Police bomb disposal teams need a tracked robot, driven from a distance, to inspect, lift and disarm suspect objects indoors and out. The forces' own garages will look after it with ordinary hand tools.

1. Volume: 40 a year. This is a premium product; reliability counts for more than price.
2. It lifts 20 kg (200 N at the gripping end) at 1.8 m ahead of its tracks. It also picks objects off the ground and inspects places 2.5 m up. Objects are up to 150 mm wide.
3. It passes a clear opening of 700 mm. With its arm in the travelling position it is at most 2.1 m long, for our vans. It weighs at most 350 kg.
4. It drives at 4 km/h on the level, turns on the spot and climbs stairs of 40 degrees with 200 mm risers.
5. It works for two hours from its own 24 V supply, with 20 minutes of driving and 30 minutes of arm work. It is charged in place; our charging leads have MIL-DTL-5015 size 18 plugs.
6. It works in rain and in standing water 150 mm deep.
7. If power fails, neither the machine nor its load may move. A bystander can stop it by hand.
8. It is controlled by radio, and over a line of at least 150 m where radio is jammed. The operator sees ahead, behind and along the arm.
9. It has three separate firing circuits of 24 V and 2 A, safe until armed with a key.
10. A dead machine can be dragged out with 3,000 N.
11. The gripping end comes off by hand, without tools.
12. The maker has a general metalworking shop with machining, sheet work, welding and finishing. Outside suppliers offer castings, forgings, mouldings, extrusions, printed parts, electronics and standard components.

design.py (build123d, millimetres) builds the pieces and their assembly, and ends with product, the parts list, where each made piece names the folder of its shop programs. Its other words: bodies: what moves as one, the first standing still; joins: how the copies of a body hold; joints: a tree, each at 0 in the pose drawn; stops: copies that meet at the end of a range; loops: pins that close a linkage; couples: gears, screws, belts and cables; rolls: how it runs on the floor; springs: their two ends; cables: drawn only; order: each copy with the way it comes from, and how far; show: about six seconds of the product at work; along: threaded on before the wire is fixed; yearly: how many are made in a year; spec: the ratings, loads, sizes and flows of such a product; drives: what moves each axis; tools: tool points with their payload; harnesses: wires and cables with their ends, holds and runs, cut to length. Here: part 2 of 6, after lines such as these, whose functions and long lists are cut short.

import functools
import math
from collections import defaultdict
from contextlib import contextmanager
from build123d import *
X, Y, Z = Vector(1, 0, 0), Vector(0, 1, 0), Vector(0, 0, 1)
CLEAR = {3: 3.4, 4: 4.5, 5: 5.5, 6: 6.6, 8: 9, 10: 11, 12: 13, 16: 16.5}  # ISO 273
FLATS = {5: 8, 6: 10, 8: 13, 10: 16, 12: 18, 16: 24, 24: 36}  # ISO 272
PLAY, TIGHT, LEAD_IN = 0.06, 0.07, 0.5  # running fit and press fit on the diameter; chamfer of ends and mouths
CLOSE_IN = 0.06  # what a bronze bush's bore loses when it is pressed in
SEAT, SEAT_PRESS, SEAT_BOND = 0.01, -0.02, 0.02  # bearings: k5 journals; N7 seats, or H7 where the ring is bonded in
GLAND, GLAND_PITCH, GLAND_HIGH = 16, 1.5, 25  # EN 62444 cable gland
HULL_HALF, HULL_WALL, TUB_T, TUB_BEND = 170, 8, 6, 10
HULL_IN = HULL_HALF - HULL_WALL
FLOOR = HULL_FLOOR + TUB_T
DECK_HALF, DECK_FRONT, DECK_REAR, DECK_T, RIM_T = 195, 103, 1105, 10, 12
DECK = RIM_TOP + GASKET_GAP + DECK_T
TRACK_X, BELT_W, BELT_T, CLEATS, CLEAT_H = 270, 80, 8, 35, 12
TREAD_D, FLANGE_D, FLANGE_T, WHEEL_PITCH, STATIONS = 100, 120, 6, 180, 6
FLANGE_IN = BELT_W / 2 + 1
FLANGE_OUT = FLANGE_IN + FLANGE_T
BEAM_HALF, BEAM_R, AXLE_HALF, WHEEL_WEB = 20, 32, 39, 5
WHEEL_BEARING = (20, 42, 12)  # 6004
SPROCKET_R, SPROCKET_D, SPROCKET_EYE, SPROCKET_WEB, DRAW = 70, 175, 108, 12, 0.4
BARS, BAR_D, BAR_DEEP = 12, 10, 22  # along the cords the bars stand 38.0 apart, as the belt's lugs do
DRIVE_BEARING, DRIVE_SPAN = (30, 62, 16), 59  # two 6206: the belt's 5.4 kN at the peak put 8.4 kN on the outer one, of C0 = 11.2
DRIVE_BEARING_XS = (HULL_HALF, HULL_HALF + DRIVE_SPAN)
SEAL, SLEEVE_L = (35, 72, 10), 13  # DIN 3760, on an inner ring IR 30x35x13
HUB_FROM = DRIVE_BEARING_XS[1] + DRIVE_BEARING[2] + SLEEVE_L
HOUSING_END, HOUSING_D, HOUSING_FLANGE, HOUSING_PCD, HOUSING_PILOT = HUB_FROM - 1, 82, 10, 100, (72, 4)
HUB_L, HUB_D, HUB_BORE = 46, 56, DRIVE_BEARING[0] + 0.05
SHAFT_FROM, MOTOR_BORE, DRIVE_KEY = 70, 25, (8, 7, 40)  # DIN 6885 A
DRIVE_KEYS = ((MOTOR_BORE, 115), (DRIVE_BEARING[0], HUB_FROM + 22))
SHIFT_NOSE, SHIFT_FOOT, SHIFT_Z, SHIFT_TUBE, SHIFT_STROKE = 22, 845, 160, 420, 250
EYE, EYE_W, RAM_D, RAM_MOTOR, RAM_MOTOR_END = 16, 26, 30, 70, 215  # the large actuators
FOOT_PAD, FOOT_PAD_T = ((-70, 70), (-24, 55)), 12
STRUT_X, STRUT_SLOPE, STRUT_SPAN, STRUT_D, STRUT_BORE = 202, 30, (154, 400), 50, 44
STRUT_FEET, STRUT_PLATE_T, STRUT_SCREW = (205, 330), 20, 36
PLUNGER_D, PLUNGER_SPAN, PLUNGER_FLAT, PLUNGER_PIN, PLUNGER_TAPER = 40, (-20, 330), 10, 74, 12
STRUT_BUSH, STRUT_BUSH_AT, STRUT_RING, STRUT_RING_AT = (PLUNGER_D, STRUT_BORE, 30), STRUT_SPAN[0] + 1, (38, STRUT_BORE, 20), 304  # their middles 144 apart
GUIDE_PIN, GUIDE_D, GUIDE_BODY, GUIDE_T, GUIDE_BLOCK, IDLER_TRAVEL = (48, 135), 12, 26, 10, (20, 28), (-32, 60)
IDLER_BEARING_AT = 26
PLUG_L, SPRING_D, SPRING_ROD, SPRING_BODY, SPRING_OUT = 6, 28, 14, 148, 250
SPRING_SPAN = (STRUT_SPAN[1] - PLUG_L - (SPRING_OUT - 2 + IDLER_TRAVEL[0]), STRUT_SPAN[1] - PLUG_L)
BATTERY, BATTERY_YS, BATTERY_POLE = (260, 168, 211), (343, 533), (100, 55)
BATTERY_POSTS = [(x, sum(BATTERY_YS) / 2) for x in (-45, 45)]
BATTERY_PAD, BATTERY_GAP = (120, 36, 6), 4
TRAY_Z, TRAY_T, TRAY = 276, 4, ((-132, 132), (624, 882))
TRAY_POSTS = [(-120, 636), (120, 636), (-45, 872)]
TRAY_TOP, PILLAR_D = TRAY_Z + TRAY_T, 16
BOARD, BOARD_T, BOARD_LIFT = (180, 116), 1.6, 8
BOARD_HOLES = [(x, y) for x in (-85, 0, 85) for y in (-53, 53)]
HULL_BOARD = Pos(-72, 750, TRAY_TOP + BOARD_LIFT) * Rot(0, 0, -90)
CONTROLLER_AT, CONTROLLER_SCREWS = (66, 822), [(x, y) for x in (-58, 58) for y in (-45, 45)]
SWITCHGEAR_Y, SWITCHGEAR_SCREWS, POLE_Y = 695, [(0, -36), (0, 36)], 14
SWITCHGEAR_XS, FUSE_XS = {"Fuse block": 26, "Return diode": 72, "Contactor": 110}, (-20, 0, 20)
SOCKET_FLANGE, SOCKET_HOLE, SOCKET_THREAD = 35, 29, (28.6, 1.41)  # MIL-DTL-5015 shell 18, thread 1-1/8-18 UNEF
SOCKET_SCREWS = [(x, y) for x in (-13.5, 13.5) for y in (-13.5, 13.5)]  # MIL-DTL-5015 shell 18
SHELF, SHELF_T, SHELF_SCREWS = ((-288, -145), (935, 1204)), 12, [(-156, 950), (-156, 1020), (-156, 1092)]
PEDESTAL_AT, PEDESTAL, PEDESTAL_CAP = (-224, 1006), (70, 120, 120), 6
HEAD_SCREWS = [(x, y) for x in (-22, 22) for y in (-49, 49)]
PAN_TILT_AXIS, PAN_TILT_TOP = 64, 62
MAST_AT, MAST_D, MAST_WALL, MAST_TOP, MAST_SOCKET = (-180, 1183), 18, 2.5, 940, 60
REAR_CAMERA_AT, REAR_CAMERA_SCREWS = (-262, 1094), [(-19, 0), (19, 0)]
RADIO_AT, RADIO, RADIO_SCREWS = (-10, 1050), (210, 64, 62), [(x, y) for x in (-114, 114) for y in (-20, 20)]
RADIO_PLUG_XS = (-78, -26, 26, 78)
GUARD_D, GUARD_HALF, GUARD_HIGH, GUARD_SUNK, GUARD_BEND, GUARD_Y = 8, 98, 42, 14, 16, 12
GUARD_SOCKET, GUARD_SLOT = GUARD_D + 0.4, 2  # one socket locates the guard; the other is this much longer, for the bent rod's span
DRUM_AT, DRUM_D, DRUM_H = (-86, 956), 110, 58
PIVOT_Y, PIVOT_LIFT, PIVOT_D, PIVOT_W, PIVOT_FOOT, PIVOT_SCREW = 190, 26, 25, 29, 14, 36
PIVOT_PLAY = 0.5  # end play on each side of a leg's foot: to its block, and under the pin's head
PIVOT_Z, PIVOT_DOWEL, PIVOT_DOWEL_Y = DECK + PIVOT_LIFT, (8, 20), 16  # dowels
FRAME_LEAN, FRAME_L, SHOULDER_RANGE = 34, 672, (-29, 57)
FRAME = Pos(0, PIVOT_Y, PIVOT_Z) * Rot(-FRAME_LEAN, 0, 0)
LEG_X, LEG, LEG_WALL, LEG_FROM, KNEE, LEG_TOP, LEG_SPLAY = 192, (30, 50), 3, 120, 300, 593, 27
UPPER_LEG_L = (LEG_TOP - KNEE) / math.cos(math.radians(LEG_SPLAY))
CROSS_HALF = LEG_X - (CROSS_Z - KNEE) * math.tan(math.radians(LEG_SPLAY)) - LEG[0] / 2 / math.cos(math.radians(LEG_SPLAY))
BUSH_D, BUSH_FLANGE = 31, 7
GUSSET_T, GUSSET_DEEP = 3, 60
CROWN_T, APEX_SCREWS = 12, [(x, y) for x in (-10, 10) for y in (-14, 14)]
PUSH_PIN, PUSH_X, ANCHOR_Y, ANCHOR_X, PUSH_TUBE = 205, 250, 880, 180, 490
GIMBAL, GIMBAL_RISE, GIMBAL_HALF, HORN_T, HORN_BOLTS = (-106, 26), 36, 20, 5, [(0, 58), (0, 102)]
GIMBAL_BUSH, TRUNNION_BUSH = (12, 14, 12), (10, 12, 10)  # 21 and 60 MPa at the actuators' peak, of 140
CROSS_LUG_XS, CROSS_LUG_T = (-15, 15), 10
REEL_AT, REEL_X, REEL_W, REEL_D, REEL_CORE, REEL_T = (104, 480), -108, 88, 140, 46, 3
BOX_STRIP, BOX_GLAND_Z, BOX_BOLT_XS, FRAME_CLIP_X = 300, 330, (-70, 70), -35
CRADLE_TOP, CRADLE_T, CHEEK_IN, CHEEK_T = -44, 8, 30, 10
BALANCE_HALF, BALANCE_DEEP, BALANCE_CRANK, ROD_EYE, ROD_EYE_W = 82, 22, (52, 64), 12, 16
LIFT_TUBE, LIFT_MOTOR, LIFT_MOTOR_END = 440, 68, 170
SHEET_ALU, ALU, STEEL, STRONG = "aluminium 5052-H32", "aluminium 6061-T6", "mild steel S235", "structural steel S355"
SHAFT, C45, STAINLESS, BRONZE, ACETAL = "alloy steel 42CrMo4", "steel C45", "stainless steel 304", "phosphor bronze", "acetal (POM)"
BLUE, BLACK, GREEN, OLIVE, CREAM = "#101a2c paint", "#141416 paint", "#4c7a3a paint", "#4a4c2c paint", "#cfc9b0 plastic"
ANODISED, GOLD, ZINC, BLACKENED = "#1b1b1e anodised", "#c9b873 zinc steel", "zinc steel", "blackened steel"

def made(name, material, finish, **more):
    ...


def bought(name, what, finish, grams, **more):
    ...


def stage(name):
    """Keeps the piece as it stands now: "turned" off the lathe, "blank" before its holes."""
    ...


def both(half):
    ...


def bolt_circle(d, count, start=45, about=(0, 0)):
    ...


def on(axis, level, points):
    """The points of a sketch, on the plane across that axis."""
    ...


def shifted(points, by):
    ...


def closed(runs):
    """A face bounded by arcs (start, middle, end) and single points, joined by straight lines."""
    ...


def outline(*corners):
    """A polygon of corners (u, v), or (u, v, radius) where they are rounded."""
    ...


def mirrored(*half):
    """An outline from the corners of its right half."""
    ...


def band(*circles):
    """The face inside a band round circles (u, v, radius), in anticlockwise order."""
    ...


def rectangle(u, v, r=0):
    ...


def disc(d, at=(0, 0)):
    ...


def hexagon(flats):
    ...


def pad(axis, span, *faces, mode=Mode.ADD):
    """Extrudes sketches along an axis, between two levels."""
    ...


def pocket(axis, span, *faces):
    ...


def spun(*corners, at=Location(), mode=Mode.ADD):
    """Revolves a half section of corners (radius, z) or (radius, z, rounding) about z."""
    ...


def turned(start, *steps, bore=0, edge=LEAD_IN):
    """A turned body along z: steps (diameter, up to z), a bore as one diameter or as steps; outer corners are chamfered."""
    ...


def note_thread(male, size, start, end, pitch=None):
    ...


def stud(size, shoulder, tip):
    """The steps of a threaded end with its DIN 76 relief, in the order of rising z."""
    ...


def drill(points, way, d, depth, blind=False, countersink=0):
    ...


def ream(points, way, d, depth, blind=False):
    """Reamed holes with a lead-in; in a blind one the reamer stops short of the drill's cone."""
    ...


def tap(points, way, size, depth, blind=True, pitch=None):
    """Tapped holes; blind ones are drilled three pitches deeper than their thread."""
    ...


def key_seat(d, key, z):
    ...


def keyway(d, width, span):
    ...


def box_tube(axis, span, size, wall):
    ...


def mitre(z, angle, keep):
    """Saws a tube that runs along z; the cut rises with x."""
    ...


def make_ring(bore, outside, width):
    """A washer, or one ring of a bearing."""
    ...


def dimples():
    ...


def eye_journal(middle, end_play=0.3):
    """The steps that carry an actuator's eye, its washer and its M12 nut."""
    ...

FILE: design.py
@made("Foot stud", SHAFT, BLACKENED)
def make_foot_stud():
    reach = TRACK_X - HULL_HALF - FOOT_PAD_T
    with BuildPart() as pin:
        turned(-46, *stud(16, 0, -46), (48, 20), (30, reach - EYE_W / 2), *eye_journal(reach, -0.5))  # this eye never swings, and is clamped
    return pin.part


def ram_case(tube_end):
    """A parallel-motor actuator from its rear eye: gear case, cover tube, motor and socket."""
    pad("X", both(EYE_W / 2), outline((-16, 26), (-16, -16, 16), (16, -16, 16), (16, 26)))
    pad("Z", (25, 125), outline((-36, -30, 12), (36, -30, 12), (36, RAM_MOTOR + 38, 34), (-36, RAM_MOTOR + 38, 34)))
    pad("Z", (70, 78), outline((-38, -32, 12), (38, -32, 12), (38, RAM_MOTOR + 40, 36), (-38, RAM_MOTOR + 40, 36)))
    pad("Z", (125, 129), *[disc(9, (x, y)) for x in both(28) for y in (-21, 38)])
    spun((0, 125), (29, 125), (29, 140), (25, 144), (25, tube_end - 14), (27, tube_end - 14), (27, tube_end, 3), (0, tube_end))
    spun((0, 125), (33, 125), (33, RAM_MOTOR_END - 26), (34, RAM_MOTOR_END - 26), (34, RAM_MOTOR_END - 10, 6), (14, RAM_MOTOR_END - 8), (12, RAM_MOTOR_END), (0, RAM_MOTOR_END), at=Pos(0, RAM_MOTOR))
    pad("Z", (150, 172), disc(68, (0, RAM_MOTOR)))  # the band over the brushes
    pad("Z", (RAM_MOTOR_END - 12, RAM_MOTOR_END - 5), *[disc(7, at) for at in bolt_circle(46, 4, about=(0, RAM_MOTOR))])
    pocket("Z", (60, tube_end), disc(RAM_D + 0.2))
    pocket("X", both(EYE_W / 2), disc(EYE))


def ram_rod(length):
    """Its rod, from the front eye back."""
    turned(-length, (RAM_D, 17), edge=1.5)
    pocket("Y", both(RAM_D), *[rectangle((s * EYE_W / 2, s * RAM_D), (-17, 17)) for s in (-1, 1)])
    pocket("X", both(EYE_W / 2), disc(EYE))


SHIFT_RAM = "linear actuator 24 V 150 W, 6 kN, 250 stroke, IP68 for work under water, with load brake, end switches and potentiometer"


@bought("Shift actuator", SHIFT_RAM, BLACK, 5600)
def make_shift_actuator():
    with BuildPart() as case:
        ram_case(SHIFT_TUBE)
    return case.part


@bought("Shift rod", SHIFT_RAM, "stainless steel", 1400)
def make_shift_rod():
    with BuildPart() as rod:
        ram_rod(SHIFT_FOOT - SHIFT_NOSE - SHIFT_STROKE - 60)
    return rod.part


# ---------------------------------------------------------------- Idler struts

@made("Strut tube", STEEL, BLACK)
def make_strut_tube():
    with BuildPart() as tube:
        pad("Z", STRUT_SPAN, disc(STRUT_D))
        pocket("Z", STRUT_SPAN, disc(STRUT_BORE))
    return tube.part


@made("Strut foot", STEEL, BLACK)
def make_strut_foot():
    sole = HULL_HALF - STRUT_X
    with BuildPart() as foot:
        pad("Z", both(STRUT_PLATE_T / 2), rectangle((sole, -PLUNGER_FLAT), both(STRUT_SCREW + 10), 2))
        pocket("Z", both(STRUT_PLATE_T / 2), disc(STRUT_D))
        tap([(sole, y, 0) for y in both(STRUT_SCREW)], X, 8, -sole - PLUNGER_FLAT, blind=False)
    return foot.part


@made("Strut lug", STEEL, BLACK)
def make_strut_lug():
    (across, at), root, mouth = GUIDE_PIN, STRUT_D / 2, STRUT_SPAN[0]
    with BuildPart() as lug:
        pad("X", both(PLUNGER_FLAT), outline((root, mouth + 14), (root + 6, mouth + 10, 4), (root + 6, at - 17, 14), (across + 17, at - 17, 14), (across + 17, at + 25, 20), (root + 8, mouth + 95), (root, mouth + 95)))
        tap([(PLUNGER_FLAT, *GUIDE_PIN)], -X, 16, 2 * PLUNGER_FLAT, blind=False)
    return lug.part


@made("Strut plug", STEEL, BLACK)
def make_strut_plug():
    with BuildPart() as plug:
        turned(-PLUG_L, (STRUT_BORE - 0.3, 0), (STRUT_D, 4))
        tap([Z * -PLUG_L], Z, 10, PLUG_L + 4, blind=False)
        drill([(0, STRUT_BORE / 2 - 5, -PLUG_L)], Z, 2, PLUG_L + 4)  # vent and drain
    return plug.part


@bought("Strut wiper", "wiper cap for a 40 mm rod and a 50 mm tube", "black rubber", 12, material="rubber NBR")
def make_strut_wiper():
    rod, tube = PLUNGER_D / 2 - 0.15, STRUT_D / 2 - 0.5
    with BuildPart() as wiper:
        spun((rod, -5), (rod + 2, -5), (tube + 2.5, -2), (tube + 2.5, 8), (tube, 8), (tube, 0), (rod + 1, 0))
    return wiper.part


@bought("Plunger ring", "split guide ring 44x38x20, PTFE with bronze", "#6b5238 plastic", 24, material="PTFE")
def make_plunger_ring():
    return make_ring(STRUT_RING[0], STRUT_RING[1] - 0.2, STRUT_RING[2])


@made("Plunger", C45, "#c9b873 nickel steel")
def make_plunger():
    (nose, tail), rod, land = PLUNGER_SPAN, PLUNGER_D / 2 - 0.02, PLUNGER_D / 2 - 0.3
    neck, front, back = STRUT_RING[0] / 2, STRUT_RING_AT - 0.1, STRUT_RING_AT + STRUT_RING[2] + 0.1
    with BuildPart() as plunger:
        spun((0, nose), (rod - PLUNGER_TAPER, nose), (rod, nose + PLUNGER_TAPER), (rod, front), (neck, front), (neck, back), (land, back), (land, tail - LEAD_IN), (land - LEAD_IN, tail), (0, tail))
        stage("turned")
        pocket("X", (PLUNGER_FLAT, PLUNGER_D), rectangle(both(PLUNGER_D), (PLUNGER_SPAN[0], PLUNGER_PIN + GUIDE_BODY / 2 + 1)))
        pocket("Z", (SPRING_SPAN[0], PLUNGER_SPAN[1]), disc(SPRING_D + 1))  # holds the gas spring's case
        for z in (0, PLUNGER_PIN):
            tap([(PLUNGER_FLAT, 0, z)], -X, 16, PLUNGER_FLAT + PLUNGER_D / 2, blind=False)
    return plunger.part


@bought("Gas spring", "gas spring 14/28, 100 stroke, 250 long, 2500 N", BLACK, 450)
def make_gas_spring():  # case and rod are drawn as one
    """It rises to 3400 N, and holds 1850 to 2450 N of belt tension over the whole shift; the drive's peak pulls 1640 N."""
    start, end = SPRING_SPAN
    with BuildPart() as spring:
        turned(start, (SPRING_D, start + SPRING_BODY), (SPRING_ROD, end), (10, end + 10))
        note_thread(True, 10, Z * end, Z * (end + 10))
    return spring.part


@made("Idler axle", SHAFT, GOLD)
def make_idler_axle():
    seat, ring = STRUT_X + PLUNGER_FLAT - TRACK_X, IDLER_BEARING_AT + WHEEL_BEARING[2]
    with BuildPart() as axle:
        turned(seat - 26, *stud(16, seat, seat - 26), (42, -FLANGE_OUT - 1), (26, -ring), (WHEEL_BEARING[0] + SEAT, ring - 0.5))
        pocket("Z", (seat, -FLANGE_OUT - 1), disc(46) - hexagon(36))
        tap([Z * (ring - 0.5)], -Z, 8, 20)
    return axle.part


@made("Idler wheel", ALU, "#2b2c2f anodised")
def make_idler_wheel():
    with BuildPart() as wheel:
        turned(BEAM_HALF + 1.5, (TREAD_D, FLANGE_IN), (FLANGE_D, FLANGE_OUT), bore=[(36, IDLER_BEARING_AT), (WHEEL_BEARING[1] + SEAT_PRESS, FLANGE_OUT)], edge=1)
        dimples()
    return wheel.part


@made("Idler spacer", STEEL, ZINC)
def make_idler_spacer():
    with BuildPart() as spacer:
        turned(GUIDE_T / 2, (26, IDLER_BEARING_AT), bore=WHEEL_BEARING[0] + 0.3)
    return spacer.part


def guide_slot(first, last, play=0):
    """The outline that the guide block sweeps between two places of its pin."""
    width, length = GUIDE_BLOCK
    return band((GUIDE_PIN[0], first - (length - width) / 2, width / 2 + play), (GUIDE_PIN[0], last + (length - width) / 2, width / 2 + play))


@made("Idler guide", ALU, ANODISED)
def make_idler_guide():
    across, ends = GUIDE_PIN[0], [GUIDE_PIN[1] - travel for travel in IDLER_TRAVEL]
    with BuildPart() as guide:
        pad("X", both(GUIDE_T / 2), band((0, 0, 24), (across, ends[1] - 4, 24), (across, ends[0] + 4, 20), (0, PLUNGER_PIN, 20)))
        pocket("X", both(GUIDE_T / 2), disc(WHEEL_BEARING[0] + 0.4), disc(GUIDE_D + 0.4, (0, PLUNGER_PIN)), guide_slot(ends[1] + 0.2, ends[0] - 0.2, 0.2))
    return guide.part


@made("Guide block", ACETAL, "black plastic")
def make_guide_block():  # thicker than the guide, so that the pin's screw clamps the block alone
    half = GUIDE_T / 2 + 0.3
    with BuildPart() as block:
        pad("X", both(half), guide_slot(GUIDE_PIN[1], GUIDE_PIN[1]))
        drill(on("X", half, [GUIDE_PIN]), -X, GUIDE_D + 0.2, 2 * half)
    return block.part


GUIDE_REACH = TRACK_X - STRUT_X - PLUNGER_FLAT


@made("Guide pin", SHAFT, GOLD)
def make_guide_pin():
    with BuildPart() as pin:
        turned(-20, *stud(16, 0, -20), (GUIDE_BODY, GUIDE_REACH - GUIDE_T / 2 - 0.3), (GUIDE_D, GUIDE_REACH + GUIDE_T / 2 + 0.3))
        pocket("Y", both(GUIDE_BODY), *[rectangle((s * 11, s * GUIDE_BODY), (GUIDE_REACH - 18, GUIDE_REACH)) for s in (-1, 1)])  # spanner flats
        tap([Z * (GUIDE_REACH + GUIDE_T / 2 + 0.3)], -Z, 6, 13)
    return pin.part


# ---------------------------------------------------------------- Track drives

TRACTION = "right-angle geared motor 24 V 750 W 17:1, hollow shaft 25, with spring brake and encoder"
TRACTION_X, TRACTION_DROP = HULL_IN - 52, 63


@bought("Traction motor", TRACTION, "dark grey paint", 13000)
def make_traction_motor():
    with BuildPart() as motor:
        pad("X", both(46), rectangle(both(68), (-112, 68), 30))
        pad("X", both(52), disc(120))
        pad("Y", (-82, -50), disc(80, (0, -TRACTION_DROP)))
        spun((0, 80), (50, 80, 4), (50, 245, 4), (42, 245), (42, 290, 6), (0, 290), at=Pos(0, 0, -TRACTION_DROP + 4) * Rot(90, 0, 0))
        pocket("X", both(52), disc(40.2))
        pocket("X", both(12.05), disc(100.2))
        for s in (-1, 1):
            pocket("X", sorted((s * 52, s * (51.5 - HOUSING_PILOT[1]))), disc(HOUSING_PILOT[0] + 0.04))
            tap(on("X", s * 52, bolt_circle(HOUSING_PCD, 4)), X * -s, 8, 16)
    return motor.part


@bought("Traction output", TRACTION, "steel", 1800)
def make_traction_output():
    with BuildPart() as sleeve:
        turned(-50, (40, -12), (100, 12), (40, 50), bore=MOTOR_BORE + 0.04)
        keyway(MOTOR_BORE, DRIVE_KEY[0], both(50))
    return sleeve.part


@made("Bearing housing", ALU, ANODISED)
def make_bearing_housing():
    """Its pilot passes the wall and centres the gearmotor; its nose reaches into the sprocket, close to the belt's middle."""
    bore, outside, width = DRIVE_BEARING
    with BuildPart() as housing:
        turned(HULL_IN - HOUSING_PILOT[1], (HOUSING_PILOT[0], HULL_HALF), (124, HULL_HALF + HOUSING_FLANGE), (HOUSING_D, HOUSING_END),
               bore=[(outside + SEAT_PRESS, DRIVE_BEARING_XS[0] + width), (outside - 6, DRIVE_BEARING_XS[1]), (outside + SEAT_PRESS, HOUSING_END - SEAL[2]), (SEAL[1], HOUSING_END)])
        drill(on("Z", HULL_HALF, bolt_circle(HOUSING_PCD, 4)), Z, CLEAR[8], HOUSING_FLANGE)
    return housing.part


@made("Shaft spacer", STEEL, "steel")
def make_shaft_spacer():  # between the inner rings, so that the sprocket's bolt doesn't clamp through the balls
    with BuildPart() as spacer:
        turned(DRIVE_BEARING[2], (38, DRIVE_SPAN), bore=DRIVE_BEARING[0] + 0.3)
    return spacer.part


@bought("Seal sleeve", "hardened inner ring IR 30x35x13, plunge-ground for a lip seal", "steel", 26, material="bearing steel 100Cr6")
def make_seal_sleeve():
    with BuildPart() as sleeve:
        turned(-SLEEVE_L, (SEAL[0], 0), bore=DRIVE_BEARING[0] - 0.01)
    return sleeve.part


@bought("Shaft seal", "lip seal DIN 3760 AS 35x72x10", "black rubber", 40, material="rubber NBR")
def make_shaft_seal():
    lip, rim, width = SEAL[0] / 2, SEAL[1] / 2, SEAL[2]
    with BuildPart() as seal:
        spun((lip - 0.1, 4), (lip + 2, 4), (lip + 2, width - 2), (rim - 6, width - 2), (rim - 6, 0), (rim, 0), (rim, width), (lip + 0.6, width))
    return seal.part


@made("Drive shaft", SHAFT, "steel")
def make_drive_shaft():
    end = HUB_FROM + HUB_L - 1
    with BuildPart() as shaft:
        turned(SHAFT_FROM, (MOTOR_BORE, HULL_HALF - 6), (36, HULL_HALF), (DRIVE_BEARING[0] + SEAT, end))
        for d, x in DRIVE_KEYS:
            key_seat(d, DRIVE_KEY, x)
        tap([Z * end], -Z, 10, 22)
    return shaft.part


@made("Sprocket", "aluminium A356", BLACK)
def make_sprocket():
    """A cast lantern wheel, whose bars drive the belt's lugs; its web stands under the belt's middle."""
    rim, eye, nose, web = SPROCKET_D / 2, SPROCKET_EYE / 2, HUB_FROM - TRACK_X, SPROCKET_WEB / 2
    bar = band((SPROCKET_R - BAR_DEEP + 4, 0, 4), (SPROCKET_R - BAR_D / 2, 0, BAR_D / 2))
    with BuildPart() as sprocket:
        spun((0, nose), (HUB_D / 2 - DRAW, nose), (HUB_D / 2, -web, 4), (eye, -web, 2), (eye, web, 2), (HUB_D / 2, web, 6), (HUB_D / 2 - 1, nose + HUB_L), (0, nose + HUB_L))
        pad("Z", both(FLANGE_IN), *[Rot(0, 0, 360 * i / BARS) * bar for i in range(BARS)])
        for s in (-1, 1):
            spun((eye, s * FLANGE_IN), (rim, s * FLANGE_IN), (rim - DRAW, s * FLANGE_OUT, 1.5), (eye + DRAW, s * FLANGE_OUT, 1.5))
        stage("cast")
        pocket("Z", (nose, nose + HUB_L), disc(HUB_BORE))
        stage("blank")
        keyway(DRIVE_BEARING[0], DRIVE_KEY[0], (nose, nose + HUB_L))
    return sprocket.part


# ---------------------------------------------------------------- Supply and control

@bought("Battery", "AGM lead-acid battery 12 V 80 Ah, M8 posts, with a handle sunk in its lid", "dark grey plastic", 24500)
def make_battery():
    top = BATTERY[2]
    with BuildPart() as battery:
        pad("Z", (0, top), rectangle(both(BATTERY[0] / 2), both(BATTERY[1] / 2), 8))
        pocket("Z", (top - 32, top), rectangle(both(52), both(36), 10))
        pad("X", both(52), rectangle(both(10), (top - 9, top), 3))
        for x in both(BATTERY_POLE[0]):
            terminal((x, BATTERY_POLE[1]), top, 8)
    return battery.part


POLE_H, POLE_STUD, BUS_T, RINGS_H = 5, 15, 4, 5.5


def terminal(at, z, size):
    """A stud for ring terminals or a bus bar, on its boss."""
    pad("Z", (z, z + POLE_H), disc(2 * size + 1, at))
    pad("Z", (z, z + POLE_H + POLE_STUD), disc(size, at))
    note_thread(True, size, Vector(*at, z + POLE_H), Vector(*at, z + POLE_H + POLE_STUD))


LINK_HALF = (BATTERY_YS[1] - BATTERY_YS[0]) / 2 - BATTERY_POLE[1]


@bought("Battery link", "braided battery link 50 mm2, eyes M8 at 80", "#b9b9b4 tin", 50, material="copper")
def make_battery_link():
    with BuildPart() as link:
        pad("Z", (0, BUS_T), band((0, -LINK_HALF, 10), (0, LINK_HALF, 10)))
        drill([(0, y, 0) for y in both(LINK_HALF)], Z, 8.4, BUS_T)
    return link.part


POST_FUSES, POST_FUSE_H = {"main": (-30, 35), "small": (0, 35)}, 10


@bought("Post fuse", "twin battery terminal fuse holder 58 V with slow fuses of 200 and 30 A", "black plastic", 130)
def make_post_fuse():
    with BuildPart() as holder:
        pad("Z", (0, BUS_T), band((0, 0, 11), (*POST_FUSES["small"], 14), (*POST_FUSES["main"], 14)))
        for at in POST_FUSES.values():
            pad("Z", (0, POST_FUSE_H), Pos(*at) * rectangle(both(11), both(11), 4))
            terminal(at, POST_FUSE_H, 8)
        drill([(0, 0, 0)], Z, 8.4, BUS_T)
    return holder.part


@made("Battery frame", SHEET_ALU, BLUE)
def make_battery_frame():
    with BuildPart() as frame:
        pad("Z", (0, TUB_T), rectangle(both(BATTERY[0] / 2 + 12), (BATTERY_YS[0] - BATTERY[1] / 2 - 7, BATTERY_YS[1] + BATTERY[1] / 2 + 8), 6))
        pocket("Z", (0, TUB_T), *[Pos(0, y) * rectangle(both(BATTERY[0] / 2 + 0.4), both(BATTERY[1] / 2 + 0.4), 6) for y in BATTERY_YS])
        drill(on("Z", 0, BATTERY_POSTS), Z, CLEAR[8], TUB_T)
    return frame.part


def pillar(length):
    turned(0, (PILLAR_D, length))
    tap([(0, 0, 0)], Z, 8, 18)
    tap([Z * length], -Z, 8, 18)


@made("Battery post", ALU, "aluminium")
def make_battery_post():
    with BuildPart() as post:
        pillar(BATTERY[2] + BATTERY_GAP - TUB_T)
    return post.part


@made("Tray post", ALU, "aluminium")
def make_tray_post():
    with BuildPart() as post:
        pillar(TRAY_Z - FLOOR)
    return post.part


@made("Battery clamp", ALU, "aluminium")
def make_battery_clamp():
    with BuildPart() as clamp:
        pad("Z", (0, TRAY_T), rectangle(both(62), both(50), 8))
        drill([(x, 0, 0) for x, y in BATTERY_POSTS], Z, CLEAR[8], TRAY_T)
    return clamp.part


@made("Battery pad", "foam", "black rubber")
def make_battery_pad():  # takes up the scatter of the batteries' height
    with BuildPart() as cushion:
        pad("Z", (-BATTERY_PAD[2], 0), rectangle(both(BATTERY_PAD[0] / 2), both(BATTERY_PAD[1] / 2), 6))
    return cushion.part


TRAY_SCREWS = shifted(CONTROLLER_SCREWS, CONTROLLER_AT) + [at for x in SWITCHGEAR_XS.values() for at in shifted(SWITCHGEAR_SCREWS, (x, SWITCHGEAR_Y))]


@made("Tray", ALU, "aluminium")
def make_tray():
    with BuildPart() as tray:
        pad("Z", (0, TRAY_T), rectangle(*TRAY, 6))
        drill(on("Z", 0, TRAY_POSTS), Z, CLEAR[8], TRAY_T)
        tap(on("Z", 0, TRAY_SCREWS), Z, 4, TRAY_T, blind=False)
        tap(on("Z", 0, [tuple((HULL_BOARD * Pos(*at)).position)[:2] for at in BOARD_HOLES]), Z, 3, TRAY_T, blind=False)
    return tray.part


@made("Drive board", "FR4", "green")
def make_drive_board():
    with BuildPart() as board:
        pad("Z", (0, BOARD_T), rectangle(both(BOARD[0] / 2), both(BOARD[1] / 2)))
        pocket("Z", (0, BOARD_T), *[disc(3.2, at) for at in BOARD_HOLES])
    return board.part


@bought("Board pillar", "brass hexagon spacer M3x8, male and female", "brass", 2)
def make_board_pillar():
    with BuildPart() as spacer:
        pad("Z", (0, BOARD_LIFT), hexagon(5.5))
        pad("Z", (-4, 0), disc(3))
        pocket("Z", (2, BOARD_LIFT), disc(3))
        note_thread(True, 3, Z * 0, Z * -4)
        note_thread(False, 3, Z * BOARD_LIFT, Z * 2)
    return spacer.part


FOOT_T, SWITCHGEAR_H = 4, 34
POLE_TOP = SWITCHGEAR_H + POLE_H
CONTROLLER_POLES = {"plus": (40, -38, 8), "minus": (-41, 0, 8), "small minus": (-30, -38, 6),
                    "right a": (-42, 41, 6), "right b": (-26, 41, 6), "left a": (-10, 41, 6), "left b": (6, 41, 6)}
CONTROLLER_PLUGS = {"bus": (-8, -18), "right": (4, 6), "left": (26, 6)}


@bought("Traction controller", "dual DC motor controller 24 V 2 x 120 A with CAN, encoder inputs and brake outputs", "aluminium", 1100)
def make_traction_controller():
    with BuildPart() as controller:
        pad("Z", (0, FOOT_T), rectangle(both(64), both(52), 4))
        pad("Z", (0, SWITCHGEAR_H), rectangle(both(51), both(50), 4))
        for x, y, size in CONTROLLER_POLES.values():
            terminal((x, y), SWITCHGEAR_H, size)
        pad("Z", (0, POLE_TOP), *[Pos(*at) * rectangle(both(7), both(5)) for at in CONTROLLER_PLUGS.values()])
        drill(on("Z", 0, CONTROLLER_SCREWS), Z, CLEAR[4], FOOT_T)
    return controller.part


@bought("Contactor", "sealed DC contactor 250 A, coil 24 V with suppressor", "black plastic", 420)
def make_contactor():
    with BuildPart() as contactor:
        pad("Z", (0, FOOT_T), band((0, -36, 7), (0, 0, 22), (0, 36, 7), (0, 0, 22)))
        pad("Z", (0, SWITCHGEAR_H), disc(44))
        for y in both(POLE_Y):
            terminal((0, y), SWITCHGEAR_H, 8)
        drill(on("Z", 0, SWITCHGEAR_SCREWS), Z, CLEAR[4], FOOT_T)
    return contactor.part


@bought("Return diode", "rectifier diode module 200 A 200 V on an insulated base", "black plastic", 110)
def make_return_diode():  # across the contactor: braking current reaches the batteries after a stop too
    with BuildPart() as diode:
        pad("Z", (0, FOOT_T), rectangle(both(10), both(42), 4))
        pad("Z", (0, SWITCHGEAR_H), rectangle(both(10), both(28), 2))
        for y in both(POLE_Y):
            terminal((0, y), SWITCHGEAR_H, 6)
        drill(on("Z", 0, SWITCHGEAR_SCREWS), Z, CLEAR[4], FOOT_T)
    return diode.part

@bought("Fuse block", "three-way bolt-down fuse block 32 V with fuses of 4, 15 and 15 A", "black plastic", 150)
def make_fuse_block():
    with BuildPart() as fuses:
        pad("Z", (0, FOOT_T), rectangle(both(8), both(42), 6))
        pad("Z", (0, SWITCHGEAR_H), rectangle(both(31), both(24), 3))
        pad("Z", (0, SWITCHGEAR_H + 8), *[rectangle((x - 6, x + 6), both(3)) for x in FUSE_XS])
        for at in [(x, y) for x in FUSE_XS for y in both(POLE_Y)]:
            terminal(at, SWITCHGEAR_H, 5)
        drill(on("Z", 0, SWITCHGEAR_SCREWS), Z, CLEAR[4], FOOT_T)
    return fuses.part


LIVE_STUDS = [(SWITCHGEAR_XS[name], SWITCHGEAR_Y - POLE_Y, size) for name, size in (("Return diode", 6), ("Contactor", 8))]
RAIL_STUDS = [*[(SWITCHGEAR_XS["Fuse block"] + x, SWITCHGEAR_Y + POLE_Y, 5) for x in FUSE_XS[1:]], *[(x, SWITCHGEAR_Y + POLE_Y, size) for x, y, size in LIVE_STUDS],
              (*shifted([CONTROLLER_AT], CONTROLLER_POLES["plus"])[0], 8)]
RING_STUDS = [LIVE_STUDS[1], *[(SWITCHGEAR_XS["Fuse block"] + x, SWITCHGEAR_Y + y, 5) for x in FUSE_XS for y in both(POLE_Y) if y < 0 or x == FUSE_XS[0]],
              *[(CONTROLLER_AT[0] + x, CONTROLLER_AT[1] + y, size) for name, (x, y, size) in CONTROLLER_POLES.items() if name != "plus"]]


def bus_bar(studs):
    pad("Z", (0, BUS_T), *[band((*a[:2], 10), (*b[:2], 10)) for a, b in zip(studs, studs[1:])])
    for x, y, size in studs:
        drill([(x, y, 0)], Z, CLEAR[size], BUS_T)


@made("Live bus bar", "copper", "#b9b9b4 tin")
def make_live_bus_bar():
    with BuildPart() as bar:
        bus_bar(LIVE_STUDS)
    return bar.part


@made("Motor bus bar", "copper", "#b9b9b4 tin")
def make_motor_bus_bar():
    with BuildPart() as bar:
        bus_bar(RAIL_STUDS)
    return bar.part


@bought("Isolator", "battery isolator switch 48 V 275 A, M22 bush", "#c0281e plastic", 210)
def make_isolator():
    with BuildPart() as isolator:
        pad("Z", (-TUB_T - 40, -TUB_T), rectangle(both(24), both(24), 6))
        spun((0, -TUB_T), (11, -TUB_T), (11, 8), (0, 8))
        pad("Z", (8, 26), rectangle(both(3), both(10), 2))
        for x in both(POLE_Y):
            pad("Y", (24, 24 + POLE_H), disc(17, (x, -TUB_T - 30)))
            pad("Y", (24, 24 + POLE_H + POLE_STUD), disc(8, (x, -TUB_T - 30)))
        note_thread(True, 22, Z * 0, Z * 8, 1)
    return isolator.part


@bought("Stop button", "emergency stop button 22 mm, latching, normally closed, 24 V 6 A, IP67", "#c0281e plastic", 60)
def make_stop_button():
    with BuildPart() as button:
        spun((0, -34), (11, -34), (11, 0), (15, 0), (15, 8), (9, 8), (9, 14), (20, 14), (20, 24, 6), (0, 26))
        note_thread(True, 22, Z * 0, Z * -20, 1)
    return button.part


@bought("Panel nut", "panel nut M22x1", ZINC, 8)
def make_panel_nut():
    with BuildPart() as nut:
        pad("Z", (0, 4), hexagon(27))
        tap([(0, 0, 0)], Z, 22, 4, blind=False, pitch=1)
    return nut.part


@bought("Reset switch", "sealed toggle switch 24 V 5 A, sprung, M12 bush", "#e4e4de plastic", 30)
def make_reset_switch():
    with BuildPart() as switch:
        spun((0, -22), (6, -22), (6, 0), (9, 0), (9, 4), (3, 8), (3, 14), (5.5, 15), (5.5, 38, 3), (0, 38))
        note_thread(True, 12, Z * 0, Z * -12, 1)
    return switch.part


GLAND_BORE = 7.6


@bought("Cable gland", "cable gland M16x1.5, IP68", "black plastic", 12)
def make_cable_gland():
    with BuildPart() as gland:
        spun((0, -8), (8, -8), (8, 7), (10.5, 7), (10.5, 20), (7.5, GLAND_HIGH), (0, GLAND_HIGH))
        pad("Z", (0, 3.5), hexagon(19))
        pocket("Z", (-8, GLAND_HIGH), disc(GLAND_BORE))
        note_thread(True, GLAND, Z * 0, Z * -8, GLAND_PITCH)
    return gland.part


CLIP_AT, HOSE_CLIP_AT, CLIP_T = (13, 5.8), (19, 13), 1.2


def p_clip(at, bore):
    pad("Y", both(6), disc(2 * at[1] - 0.2, at), rectangle((-6, at[0]), (0, CLIP_T)))
    pocket("Y", both(6), disc(bore, at))
    drill([(0, 0, 0)], Z, CLEAR[6], CLIP_T)


@bought("Cable clip", "rubber-lined P-clip 8 mm", "black plastic", 5, material=STAINLESS)
def make_cable_clip():
    with BuildPart() as clip:
        p_clip(CLIP_AT, GLAND_BORE)
    return clip.part


@bought("Hose clip", "rubber-lined P-clip 22 mm", "black plastic", 10, material=STAINLESS)
def make_hose_clip():
    with BuildPart() as clip:
        p_clip(HOSE_CLIP_AT, 22)
    return clip.part


DECK_PLUG_TOP, SOCKET_BACK, ELBOW = 72, 9, (44, 46)


@bought("Deck socket", "flange receptacle MIL-DTL-5015 size 18", OLIVE, 45)
def make_deck_socket():
    with BuildPart() as socket:
        pad("Z", (0, 3), rectangle(both(SOCKET_FLANGE / 2), both(SOCKET_FLANGE / 2), 4))
        pad("Z", (-SOCKET_BACK, 0), disc(25.4))
        pad("Z", (0, 22), disc(SOCKET_THREAD[0]))
        drill(on("Z", 0, SOCKET_SCREWS), Z, 3.1, 3)
        note_thread(True, SOCKET_THREAD[0], Z * 8, Z * 22, SOCKET_THREAD[1])
    return socket.part


def flutes(d, span, count=18):
    """The grip on a coupling ring."""
    pocket("Z", span, *[disc(2.4, at) for at in bolt_circle(d + 1, count)])


def coupling_ring(*steps):
    turned(9, (34, 28), *steps, bore=[(SOCKET_THREAD[0], 22), (0, steps[-1][1])], edge=1)
    flutes(34, (13, 24))
    note_thread(False, SOCKET_THREAD[0], Z * 9, Z * 22, SOCKET_THREAD[1])


@bought("Deck plug", "straight plug MIL-DTL-5015 size 18 with backshell, 40 A", OLIVE, 90)
def make_deck_plug():
    with BuildPart() as plug:
        coupling_ring((29, 40), (32, 46), (26, 64), (18, DECK_PLUG_TOP))
    return plug.part


@bought("Elbow plug", "90 degree plug MIL-DTL-5015 size 18 with backshell, 13 A", OLIVE, 100)
def make_elbow_plug():
    high, reach = ELBOW
    with BuildPart() as plug:
        coupling_ring((25, high))
        spun((0, -14), (14, -14, 13), (14, 18), (15, 18), (15, 26), (11, 26), (11, 38), (8, reach), (0, reach), at=Pos(0, 0, high) * Rot(0, 90, 0))
    return plug.part


@bought("Socket cap", "sealing cap MIL-DTL-5015 size 18", OLIVE, 25)
def make_socket_cap():
    with BuildPart() as cap:
        coupling_ring((8, 31))
    return cap.part


# ---------------------------------------------------------------- Rear deck

@made("Shelf", ALU, BLACK)
def make_shelf():
    with BuildPart() as shelf:
        pad("Z", (0, SHELF_T), rectangle(*SHELF, 8))
        drill(on("Z", 0, SHELF_SCREWS + [MAST_AT]), Z, CLEAR[8], SHELF_T)
        tap(on("Z", 0, shifted(REAR_CAMERA_SCREWS, REAR_CAMERA_AT)), Z, 4, SHELF_T, blind=False)
    return shelf.part


PEDESTAL_WALL, PEDESTAL_WINDOW, PEDESTAL_COVER, PEDESTAL_SOCKET = 5, (both(18), (24, 96), 6), 3, (0, 74)
PEDESTAL_SCREWS = [(x, z) for x in both(20) for z in (15, 105)]


@made("Pedestal", ALU, BLACK)
def make_pedestal():
    with BuildPart() as pedestal:
        box_tube("Z", (0, PEDESTAL[2]), PEDESTAL, PEDESTAL_WALL)
        pocket("Y", (-PEDESTAL[1] / 2, 0), rectangle(*PEDESTAL_WINDOW))
        tap(on("Y", -PEDESTAL[1] / 2, PEDESTAL_SCREWS), Y, 4, PEDESTAL_WALL, blind=False)
    return pedestal.part


@made("Pedestal cover", ALU, BLACK)
def make_pedestal_cover():
    with BuildPart() as cover:
        pad("Y", (0, PEDESTAL_COVER), rectangle(both(27), (8, PEDESTAL[2] - 8), 4))
        pocket("Y", (0, PEDESTAL_COVER), disc(SOCKET_HOLE, PEDESTAL_SOCKET))
        drill(on("Y", 0, PEDESTAL_SCREWS), Y, CLEAR[4], PEDESTAL_COVER)
        tap(on("Y", 0, shifted(SOCKET_SCREWS, PEDESTAL_SOCKET)), Y, 3, PEDESTAL_COVER, blind=False)
    return cover.part


@made("Pedestal cap", ALU, BLACK)
def make_pedestal_cap():
    with BuildPart() as cap:
        pad("Z", (0, PEDESTAL_CAP), rectangle(both(PEDESTAL[0] / 2), both(PEDESTAL[1] / 2), 1.5 * PEDESTAL_WALL))
        pocket("Z", (0, PEDESTAL_CAP), disc(30))
        tap(on("Z", 0, HEAD_SCREWS), Z, 5, PEDESTAL_CAP, blind=False)
    return cap.part


PAN_TILT = "pan and tilt servo head 24 V 20 W, CAN, worm drives, with slip rings to its camera shoe"
SHOE_SCREWS = [(x, 0) for x in both(20)]


@bought("Pan base", PAN_TILT, BLACK, 300)
def make_pan_base():
    with BuildPart() as base:
        pad("Z", (0, FOOT_T), rectangle(both(31), both(56), 6))
        pad("Z", (0, 12), disc(56))
        pad("Z", (0, 36), disc(30))
        drill(on("Z", 0, HEAD_SCREWS), Z, CLEAR[5], FOOT_T)
    return base.part


@bought("Pan body", PAN_TILT, CREAM, 1500)
def make_pan_body():
    with BuildPart() as body:
        pad("Y", both(38), outline((-38, 12, 3), (38, 12, 3), (46, 26, 3), (46, 88, 3), (24, 110, 3), (-24, 110, 3), (-46, 88, 3), (-46, 26, 3)))
        pad("X", both(46), outline((-38, 12), (38, 12), (38, 88), (16, 110), (-16, 110), (-38, 88)), mode=Mode.INTERSECT)
        for s in (-1, 1):  # the covers' seams and catches
            pocket("Y", sorted((s * 37, s * 38)), rectangle(both(38), (22, 86), 6) - rectangle(both(37), (23, 85), 5))
            pocket("Y", sorted((s * 36, s * 38)), *[Pos(x, z) * rectangle(both(6), both(1.5), 1) for x in both(20) for z in (42, 76)])
        pocket("Z", (12, 37), disc(30.1))
        pocket("X", both(46), disc(20.1, (0, PAN_TILT_AXIS)))
    return body.part


@bought("Tilt yoke", PAN_TILT, CREAM, 400)
def make_tilt_yoke():
    with BuildPart() as yoke:
        half = [(47, 0), (54, 0), (54, 42, 3), (30, PAN_TILT_TOP, 3)]
        inside = [(47, 39), (28, PAN_TILT_TOP - 7)]
        pad("Y", both(22), outline(*half, *[(-c[0], *c[1:]) for c in half[::-1]], *[(-u, v) for u, v in inside], *inside[::-1]))
        pad("X", both(47), disc(20))
        for s in (-1, 1):
            spun((0, 47), (28, 47), (28, 62, 2), (20, 66), (0, 66), at=Rot(0, s * 90, 0))
        tap(on("Z", PAN_TILT_TOP, SHOE_SCREWS), -Z, 5, 7, blind=False)
    return yoke.part


def bezel_screws(face, centre, size):
    return on("Y", face - 3, bolt_circle(1.08 * size, 4, about=centre))


def bezel(face, centre, size):
    """A square lens bezel with the holes of its corner screws, on a camera that looks along -y."""
    pad("Y", (face - 3, face), Pos(*centre) * rectangle(both(size / 2), both(size / 2), 3))
    pocket("Y", (face - 3, face + 4), disc(0.66 * size, centre))
    pad("Y", (face + 1, face + 4), disc(0.4 * size, centre))
    tap(bezel_screws(face, centre, size), Y, 3, 7)


MAST_CAMERA, LAMP_AT = (78, 120, 66), (-16, -36)
MAST_LENS, REAR_LENS, BOOM_LENS = (-MAST_CAMERA[1] / 2, (-8, 33), 56), (-20, (0, 28), 26), (-74, (14, 76), 28)
LAMP_H, LAMP_SCREWS = 50, [(x, 14) for x in both(15)]


@bought("Mast camera", "sealed colour zoom camera 24 V 6 W", BLACK, 900)
def make_mast_camera():
    width, length, height = MAST_CAMERA
    with BuildPart() as camera:
        pad("Y", (-length / 2, length / 3), rectangle((-width / 2 - 14, width / 2 - 10), (0, height), 4))
        pad("X", (-width / 2 - 30, 0), disc(46, (-10, height / 2)))
        bezel(*MAST_LENS)
        drill(on("Z", 0, SHOE_SCREWS), Z, CLEAR[5], height)
        pocket("Z", (height - 12, height), *[disc(10, at) for at in SHOE_SCREWS])
        pocket("Z", (height - 8, height), disc(8.2, LAMP_AT))
        tap(on("Z", height, shifted(LAMP_SCREWS, LAMP_AT)), -Z, 4, 12)
    return camera.part


@bought("Lamp", "LED spot lamp 24 V 5 W, plugged into its camera", "#77797c paint", 160)
def make_lamp():
    with BuildPart() as lamp:
        pad("Y", both(22), rectangle(both(24), (0, LAMP_H), 4))
        pad("Z", (-7, 0), disc(8))
        pocket("Y", (-22, -18), disc(42, (0, 26)))
        drill(on("Z", 0, LAMP_SCREWS), Z, CLEAR[4], LAMP_H)
    return lamp.part


@bought("Lamp lens", "lamp lens 42 mm", "#dff2f0 plastic", 8)
def make_lamp_lens():
    with BuildPart() as lens:
        spun((0, 0), (20.9, 0), (20.9, 3), (12, 6, 10), (0, 6))
    return lens.part


@made("Mast socket", ALU, BLACK)
def make_mast_socket():
    with BuildPart() as socket:
        turned(0, (32, MAST_SOCKET), bore=MAST_D + 0.2)
        tap([(0, 16, MAST_SOCKET - 18)], -Y, 6, 8, blind=False)
    return socket.part


MAST_L = MAST_TOP - DECK - SHELF_T + 14


@made("Mast", SHAFT, GREEN)
def make_mast():
    with BuildPart() as mast:
        pad("Z", (0, MAST_L), disc(MAST_D))
        pocket("Z", (0, MAST_L), disc(MAST_D - 2 * MAST_WALL))
    return mast.part


AERIAL_SCREWS = bolt_circle(58, 3, 90)


@made("Mast cap", ALU, GREEN)
def make_mast_cap():
    with BuildPart() as cap:
        turned(0, (80, 16), bore=[(MAST_D + 0.2, 14), (12, 16)])
        drill(on("Z", 0, AERIAL_SCREWS), Z, CLEAR[4], 16)
    return cap.part


@bought("Aerial", "omnidirectional video aerial 2.4 GHz in its radome", "#d9cfb4 plastic", 260)
def make_aerial():
    with BuildPart() as aerial:
        spun((0, 0), (41, 0), (41, 82, 4), (0, 82))
        tap(on("Z", 0, AERIAL_SCREWS), Z, 4, 10)
    return aerial.part


@bought("Rear camera", "sealed reversing camera 24 V 2 W", "#566270 paint", 150)
def make_rear_camera():
    with BuildPart() as camera:
        pad("Z", (0, FOOT_T), rectangle(both(24), both(10), 4))
        pad("Y", both(20), rectangle(both(14), (0, 44), 3))
        bezel(*REAR_LENS)
        drill(on("Z", 0, REAR_CAMERA_SCREWS), Z, CLEAR[4], FOOT_T)
    return camera.part


@bought("Radio", "command and video radio with fibre modem, 24 V 25 W", "#45453c paint", 2100)
def make_radio():
    with BuildPart() as radio:
        pad("Z", (0, FOOT_T), rectangle(both(RADIO[0] / 2 + 17), both(RADIO[1] / 2), 4))
        pad("Z", (0, RADIO[2]), rectangle(both(RADIO[0] / 2), both(RADIO[1] / 2), 4))
        pad("Z", (0, RADIO[2] + 10), *[disc(14, (x, -14)) for x in RADIO_PLUG_XS])
        pocket("Z", (RADIO[2] - GUARD_SUNK, RADIO[2]), disc(GUARD_SOCKET, (-GUARD_HALF, GUARD_Y)),
               band(*[(GUARD_HALF + x, GUARD_Y, GUARD_SOCKET / 2) for x in both(GUARD_SLOT / 2)]))
        drill(on("Z", 0, RADIO_SCREWS), Z, CLEAR[6], FOOT_T)
    return radio.part


@made("Radio guard", STEEL, BLACK)
def make_radio_guard():
    with BuildPart() as guard:
        with BuildLine(Plane.XZ) as path:
            FilletPolyline((-GUARD_HALF, -GUARD_SUNK), (-GUARD_HALF, GUARD_HIGH), (GUARD_HALF, GUARD_HIGH), (GUARD_HALF, -GUARD_SUNK), radius=GUARD_BEND)
        sweep(Pos(-GUARD_HALF, 0, -GUARD_SUNK) * disc(GUARD_D), path.wire())
    return guard.part


@bought("Fibre drum", "pay-out pack of 200 m tactical optical fibre", "#6b3520 plastic", 1300)
def make_fibre_drum():
    with BuildPart() as drum:
        spun((4.5, 0), (DRUM_D / 2, 0, 3), (DRUM_D / 2, DRUM_H, 12), (16, DRUM_H), (16, 10), (4.5, 10))
    return drum.part


# ---------------------------------------------------------------- A-frame

@made("Pivot block", ALU, ANODISED)
def make_pivot_block():
    reach, top = PIVOT_SCREW + 11, PIVOT_FOOT - PIVOT_LIFT
    with BuildPart() as block:
        pad("X", both(PIVOT_W / 2), outline((-reach, -PIVOT_LIFT), (reach, -PIVOT_LIFT), (reach, top), (23, top, 4.5), (23, 23, 23), (-23, 23, 23), (-23, top, 4.5), (-reach, top)))
        ream([X * PIVOT_W / 2], -X, PIVOT_D, PIVOT_W)
        drill([(0, y, top) for y in both(PIVOT_SCREW)], -Z, CLEAR[10], PIVOT_FOOT)
        ream([(0, y, -PIVOT_LIFT) for y in both(PIVOT_DOWEL_Y)], Z, PIVOT_DOWEL[0] + 0.03, PIVOT_DOWEL[1] - DECK_T + 1, blind=True)
        tap([Z * 23], -Z, 8, 12, blind=False)
    return block.part


PIVOT_PIN_L = LEG[0] + BUSH_FLANGE + PIVOT_W + 2 * PIVOT_PLAY


END_PLATE_T = 6


@made("End plate", STRONG, ZINC)
def make_end_plate():
    with BuildPart() as plate:
        pad("Z", (0, END_PLATE_T), disc(34))
        drill([(0, 0, 0)], Z, CLEAR[10], END_PLATE_T)
    return plate.part


@made("Pivot pin", SHAFT, ZINC)
def make_pivot_pin():
    with BuildPart() as pin:
        turned(-PIVOT_PIN_L, (PIVOT_D - 0.04, 0), (34, 6), edge=1)
        tap([Z * -PIVOT_PIN_L], Z, 10, 22)
    return pin.part


@made("Pivot bush", BRONZE, "bronze")
def make_pivot_bush():
    with BuildPart() as bush:
        turned(-BUSH_FLANGE, (40, 0), (BUSH_D + TIGHT, 20), bore=PIVOT_D + 0.03 + CLOSE_IN)
    return bush.part


@made("Anchor shaft", SHAFT, BLACKENED)
def make_anchor_shaft():
    end, shoulder = PUSH_X + EYE_W / 2 + 0.3, PUSH_X - EYE_W / 2 - 0.3
    with BuildPart() as shaft:
        turned(-end - 19, *stud(12, -end, -end - 19), (EYE - PLAY, -shoulder), (PIVOT_D - 0.04, shoulder), *eye_journal(PUSH_X))
    return shaft.part


@made("Leg foot", STRONG, BLACK)
def make_leg_foot():
    with BuildPart() as foot:
        pad("X", both(LEG[0] / 2), band((0, 0, 23), (LEG[1] / 2, LEG_FROM, 0), (-LEG[1] / 2, LEG_FROM, 0)))
        pocket("X", both(LEG[0] / 2), disc(BUSH_D))
        drill(on("X", LEG[0] / 2, HORN_BOLTS), -X, 10.2, LEG[0])
    return foot.part


@made("Lower leg", STRONG, BLACK)
def make_lower_leg():
    with BuildPart() as leg:
        box_tube("Z", (LEG_FROM, KNEE + 20), LEG, LEG_WALL)
        mitre(KNEE, LEG_SPLAY / 2, Keep.BOTTOM)
        drill([(LEG[0] / 2, 0, PUSH_PIN)], -X, 25, LEG[0])
    return leg.part


@made("Upper leg", STRONG, BLACK)
def make_upper_leg():
    with BuildPart() as leg:
        box_tube("Z", (-20, UPPER_LEG_L + 20), LEG, LEG_WALL)
        mitre(0, -LEG_SPLAY / 2, Keep.TOP)
        mitre(UPPER_LEG_L, -LEG_SPLAY, Keep.BOTTOM)
        drill([(-LEG[0] / 2, 0, z) for z in (40, 90)], X, 4, LEG_WALL)  # vents for welding
    return leg.part


@made("Cross member", STRONG, BLACK)
def make_cross_member():
    with BuildPart() as member:
        box_tube("Z", both(CROSS_HALF + 20), LEG, LEG_WALL)
        mitre(CROSS_HALF, -LEG_SPLAY, Keep.BOTTOM)
        mitre(-CROSS_HALF, LEG_SPLAY, Keep.TOP)
        drill([(LEG[0] / 2, 0, z) for z in BOX_BOLT_XS], -X, 15, LEG_WALL)
        drill([(-LEG[0] / 2, 0, z) for z in BOX_BOLT_XS], X, CLEAR[8], LEG_WALL)
    return member.part


CLIP_PAD_T = 8


@made("Clip pad", STEEL, BLACK)
def make_clip_pad():
    with BuildPart() as boss:
        pad("Z", (0, CLIP_PAD_T), disc(24))
        tap([(0, 0, 0)], Z, 5, CLIP_PAD_T, blind=False)
    return boss.part


@made("Cross lug", STEEL, BLACK)
def make_cross_lug():
    with BuildPart() as lug:
        pad("X", both(CROSS_LUG_T / 2), outline((0, -10), (0, 10), (-28, 18, 5), (-40, 34, 5), (-58, 34, 5), (-58, -22, 5), (-30, -22, 5)))
        pocket("X", both(CROSS_LUG_T / 2), disc(14, (-44, 2)))
    return lug.part


@made("Crown plate", STRONG, BLACK)
def make_crown_plate():
    with BuildPart() as crown:
        pad("Z", (0, CROWN_T), rectangle(both(65), both(LEG[1] / 2 + 2), 4))
        drill(on("Z", CROWN_T, APEX_SCREWS), -Z, CLEAR[10], CROWN_T)
    return crown.part


@made("Crown gusset", STRONG, BLACK)
def make_crown_gusset():
    with BuildPart() as gusset:
        pad("Y", (-GUSSET_T, 0), mirrored(*[(LEG_X - (z - KNEE) * math.tan(math.radians(LEG_SPLAY)), z, 3) for z in (LEG_TOP - GUSSET_DEEP, LEG_TOP - 1)]))
    return gusset.part


@made("Push stud", STRONG, GOLD)
def make_push_stud():
    reach = PUSH_X - LEG_X - LEG[0] / 2
    with BuildPart() as pin:
        turned(-LEG[0] - 28, *stud(16, 0.1 - LEG[0], -LEG[0] - 28), (24.9, 0), (32, reach - EYE_W / 2 - 0.3), *eye_journal(reach))
    return pin.part


APEX_LUG = CHEEK_IN - BUSH_FLANGE - 0.2


@made("Apex block", C45, GOLD)
def make_apex_block():
    sole = LEG_TOP + CROWN_T - FRAME_L
    with BuildPart() as block:
        pad("X", both(APEX_LUG), mirrored((23, sole), (23, 23, 23)))
        pocket("X", both(APEX_LUG), disc(BUSH_D))
        tap(on("Z", sole, APEX_SCREWS), Z, 10, 21)
    return block.part


APEX_PIN_L = 2 * (CHEEK_IN + CHEEK_T) - 0.2


@made("Apex pin", SHAFT, GOLD)
def make_apex_pin():
    with BuildPart() as pin:
        turned(-APEX_PIN_L, (PIVOT_D - 0.04, 0), (34, 6), edge=1)
        tap([Z * -APEX_PIN_L], Z, 10, 22)
    return pin.part


@made("Gimbal horn", "structural steel S690", GOLD)
def make_gimbal_horn():
    """With the arm right forward, its nose clears the idler's plunger however far that stands out."""
    with BuildPart() as horn:
        pad("X", both(HORN_T / 2), band((*HORN_BOLTS[1], 16), (*GIMBAL, 15), (*HORN_BOLTS[0], 16)))
        drill(on("X", HORN_T / 2, HORN_BOLTS), -X, 10.2, HORN_T)
        ream(on("X", HORN_T / 2, [GIMBAL]), -X, 12, HORN_T)
    return horn.part


@made("Gimbal block", C45, "#d9d6b0 zinc steel")
def make_gimbal_block():
    half = LEG[0] / 2 - 0.2
    with BuildPart() as block:
        pad("Y", both(GIMBAL_HALF), outline((-half, -11), (half, -11), (half, GIMBAL_RISE + half, 12), (-half, GIMBAL_RISE + half, 12)))
        pocket("X", both(half), rectangle(both(ROD_EYE_W / 2), (GIMBAL_RISE - 19, GIMBAL_RISE + 30), 6.5), *[outline((s * 10, -11), (s * GIMBAL_HALF, -11), (s * GIMBAL_HALF, 6)) for s in (-1, 1)])
        ream([X * half], -X, GIMBAL_BUSH[1], 2 * half)
        ream([(0, GIMBAL_HALF, GIMBAL_RISE)], -Y, 10, 2 * GIMBAL_HALF)
    return block.part


PUSH_AT = (FRAME * Pos(0, 0, PUSH_PIN)).position
PUSH_WAY = PUSH_AT - Vector(0, ANCHOR_Y, PIVOT_Z)
PUSH_RAM = "linear actuator 24 V 150 W, 6 kN, 300 stroke, with load brake, end switches, potentiometer and M17 socket"


@bought("Shoulder actuator", PUSH_RAM, "#2c2f33 paint", 6000)
def make_shoulder_actuator():
    with BuildPart() as case:
        ram_case(PUSH_TUBE)
    return case.part


@bought("Shoulder rod", PUSH_RAM, "stainless steel", 1300)
def make_shoulder_rod():
    with BuildPart() as rod:
        ram_rod(440)
    return rod.part


LIFT_RAM = "linear actuator 24 V 120 W, 4.5 kN, 300 stroke, with load brake, end switches, potentiometer and M17 socket"


@bought("Elevation actuator", LIFT_RAM, "#0f1114 paint", 3500)
def make_elevation_actuator():
    with BuildPart() as case:
        pad("Y", both(ROD_EYE_W / 2 - 0.2), outline((-12, 23), (-12, -12, 12), (12, -12, 12), (12, 23)))
        pad("Z", (22, 84), outline((-26, -29, 5), (LIFT_MOTOR + 28, -29, 14), (LIFT_MOTOR + 28, 29, 14), (-26, 29, 5)))
        pad("Z", (62, 66), outline((-27, -30, 5), (LIFT_MOTOR + 29, -30, 14), (LIFT_MOTOR + 29, 30, 14), (-27, 30, 5)))
        pad("Z", (22, 87), *[disc(7, (x, y)) for x in (-22, 30) for y in both(27)])
        pad("Z", (84, 90), rectangle(both(24), both(23), 5))
        pad("Z", (92, 97), band((0, 0, 21), (LIFT_MOTOR, 0, 28)))  # the strap round tube and motor
        for s in (-1, 1):
            pocket("Y", sorted((s * 27.5, s * 29)), *[rectangle(x, z, 2) for x in ((-16, 24), (36, LIFT_MOTOR + 12)) for z in ((26, 59), (69, 81))])
        spun((0, 84), (20, 84), (20, LIFT_TUBE, 2), (0, LIFT_TUBE))
        spun((0, 84), (27, 84), (27, LIFT_MOTOR_END - 4, 5), (12, LIFT_MOTOR_END - 3), (10, LIFT_MOTOR_END), (0, LIFT_MOTOR_END), at=Pos(LIFT_MOTOR, 0))
        pocket("Z", (40, LIFT_TUBE), disc(25.2))
        pocket("Y", both(ROD_EYE_W / 2), disc(10.05))
    return case.part


@bought("Elevation rod", LIFT_RAM, "chrome", 900)
def make_elevation_rod():
    with BuildPart() as rod:
        turned(-432, (25, -24), edge=1)
        tap([Z * -24], -Z, 12, 33)
    return rod.part


@bought("Rod eye", "rod end DIN ISO 12240-4, bore 12, M12 male", GOLD, 95)
def make_rod_eye():  # its ball is drawn as a plain bore
    with BuildPart() as eye:
        spun((ROD_EYE / 2, -7.9), (11, -7.9), (16, -6, 3), (16, 6, 3), (11, 7.9), (ROD_EYE / 2, 7.9), at=Rot(90, 0, 0))
        pad("Z", (-54, -12), disc(12))
        pad("Z", (-24, -18), hexagon(FLATS[12]))  # its lock nut
        note_thread(True, 12, Z * -24, Z * -54)
    return eye.part


@made("Reel bracket", STEEL, BLACK)
def make_reel_bracket():
    root = LEG[1] / 2 - REEL_AT[0]
    with BuildPart() as bracket:
        pad("X", (0, CROSS_LUG_T), band((0, 0, 18), (root, 16, 0), (root, -30, 0)))
        tap([(0, 0, 0)], X, 10, CROSS_LUG_T, blind=False)
    return bracket.part


REEL_SCREWS, REEL_ROTOR, REEL_HUB, REEL_TAIL = bolt_circle(34, 4), 106, 117, (36, 0)


@made("Reel core", ACETAL, "#c8c8c4 plastic")
def make_reel_core():
    with BuildPart() as core:
        turned(0, (22, REEL_T), (REEL_CORE, REEL_W - REEL_T), (22, REEL_W), bore=12.2)
        tap(on("Z", REEL_T, REEL_SCREWS), Z, 4, 11)
        tap(on("Z", REEL_W - REEL_T, REEL_SCREWS), -Z, 4, 11)
    return core.part


@made("Reel flange", ALU, BLACK)
def make_reel_flange():
    with BuildPart() as flange:
        pad("Z", (0, REEL_T), disc(REEL_D))
        pocket("Z", (0, REEL_T), disc(22.2), disc(8, REEL_TAIL))
        drill(on("Z", REEL_T, REEL_SCREWS), -Z, CLEAR[4], REEL_T, countersink=9)
    return flange.part


@bought("Firing cable", "twisted firing wire, 100 m wound on its spool", "#35231b plastic", 900)
def make_firing_cable():
    turns, width = 10, REEL_W - 2 * REEL_T
    with BuildPart() as coil:
        laps = [[(REEL_D / 2 - 13 + 3 * (k == 1), width * (i + k / 2) / turns) for k in range(3)] for i in range(turns)]
        revolve(Plane.XZ * closed([[(REEL_CORE / 2, 0)], *laps, [(REEL_CORE / 2, width)]]), Axis.Z)
    return coil.part


SLIP_RING = "sealed through-bore slip ring, bore 12, 2 ways of 5 A, with thrust bearing"


@bought("Slip ring rotor", SLIP_RING, "aluminium", 35)
def make_slip_ring_rotor():
    with BuildPart() as rotor:
        turned(REEL_W, (REEL_CORE, REEL_W + REEL_T), (24, REEL_ROTOR), bore=[(13, REEL_W + REEL_T), (16.1, REEL_ROTOR)])
        drill(on("Z", REEL_W, REEL_SCREWS), Z, CLEAR[4], REEL_T)
    return rotor.part


@bought("Slip ring stator", SLIP_RING, "aluminium", 15)
def make_slip_ring_stator():
    with BuildPart() as stator:
        turned(REEL_W + REEL_T + 1, (16, REEL_ROTOR), (20, REEL_HUB), bore=12)
    return stator.part


@made("Reel drag", "felt", "grey felt")
def make_reel_drag():
    with BuildPart() as drag:
        pad("Z", (0, 4), disc(32))
        pocket("Z", (0, 4), disc(12.5))
    return drag.part
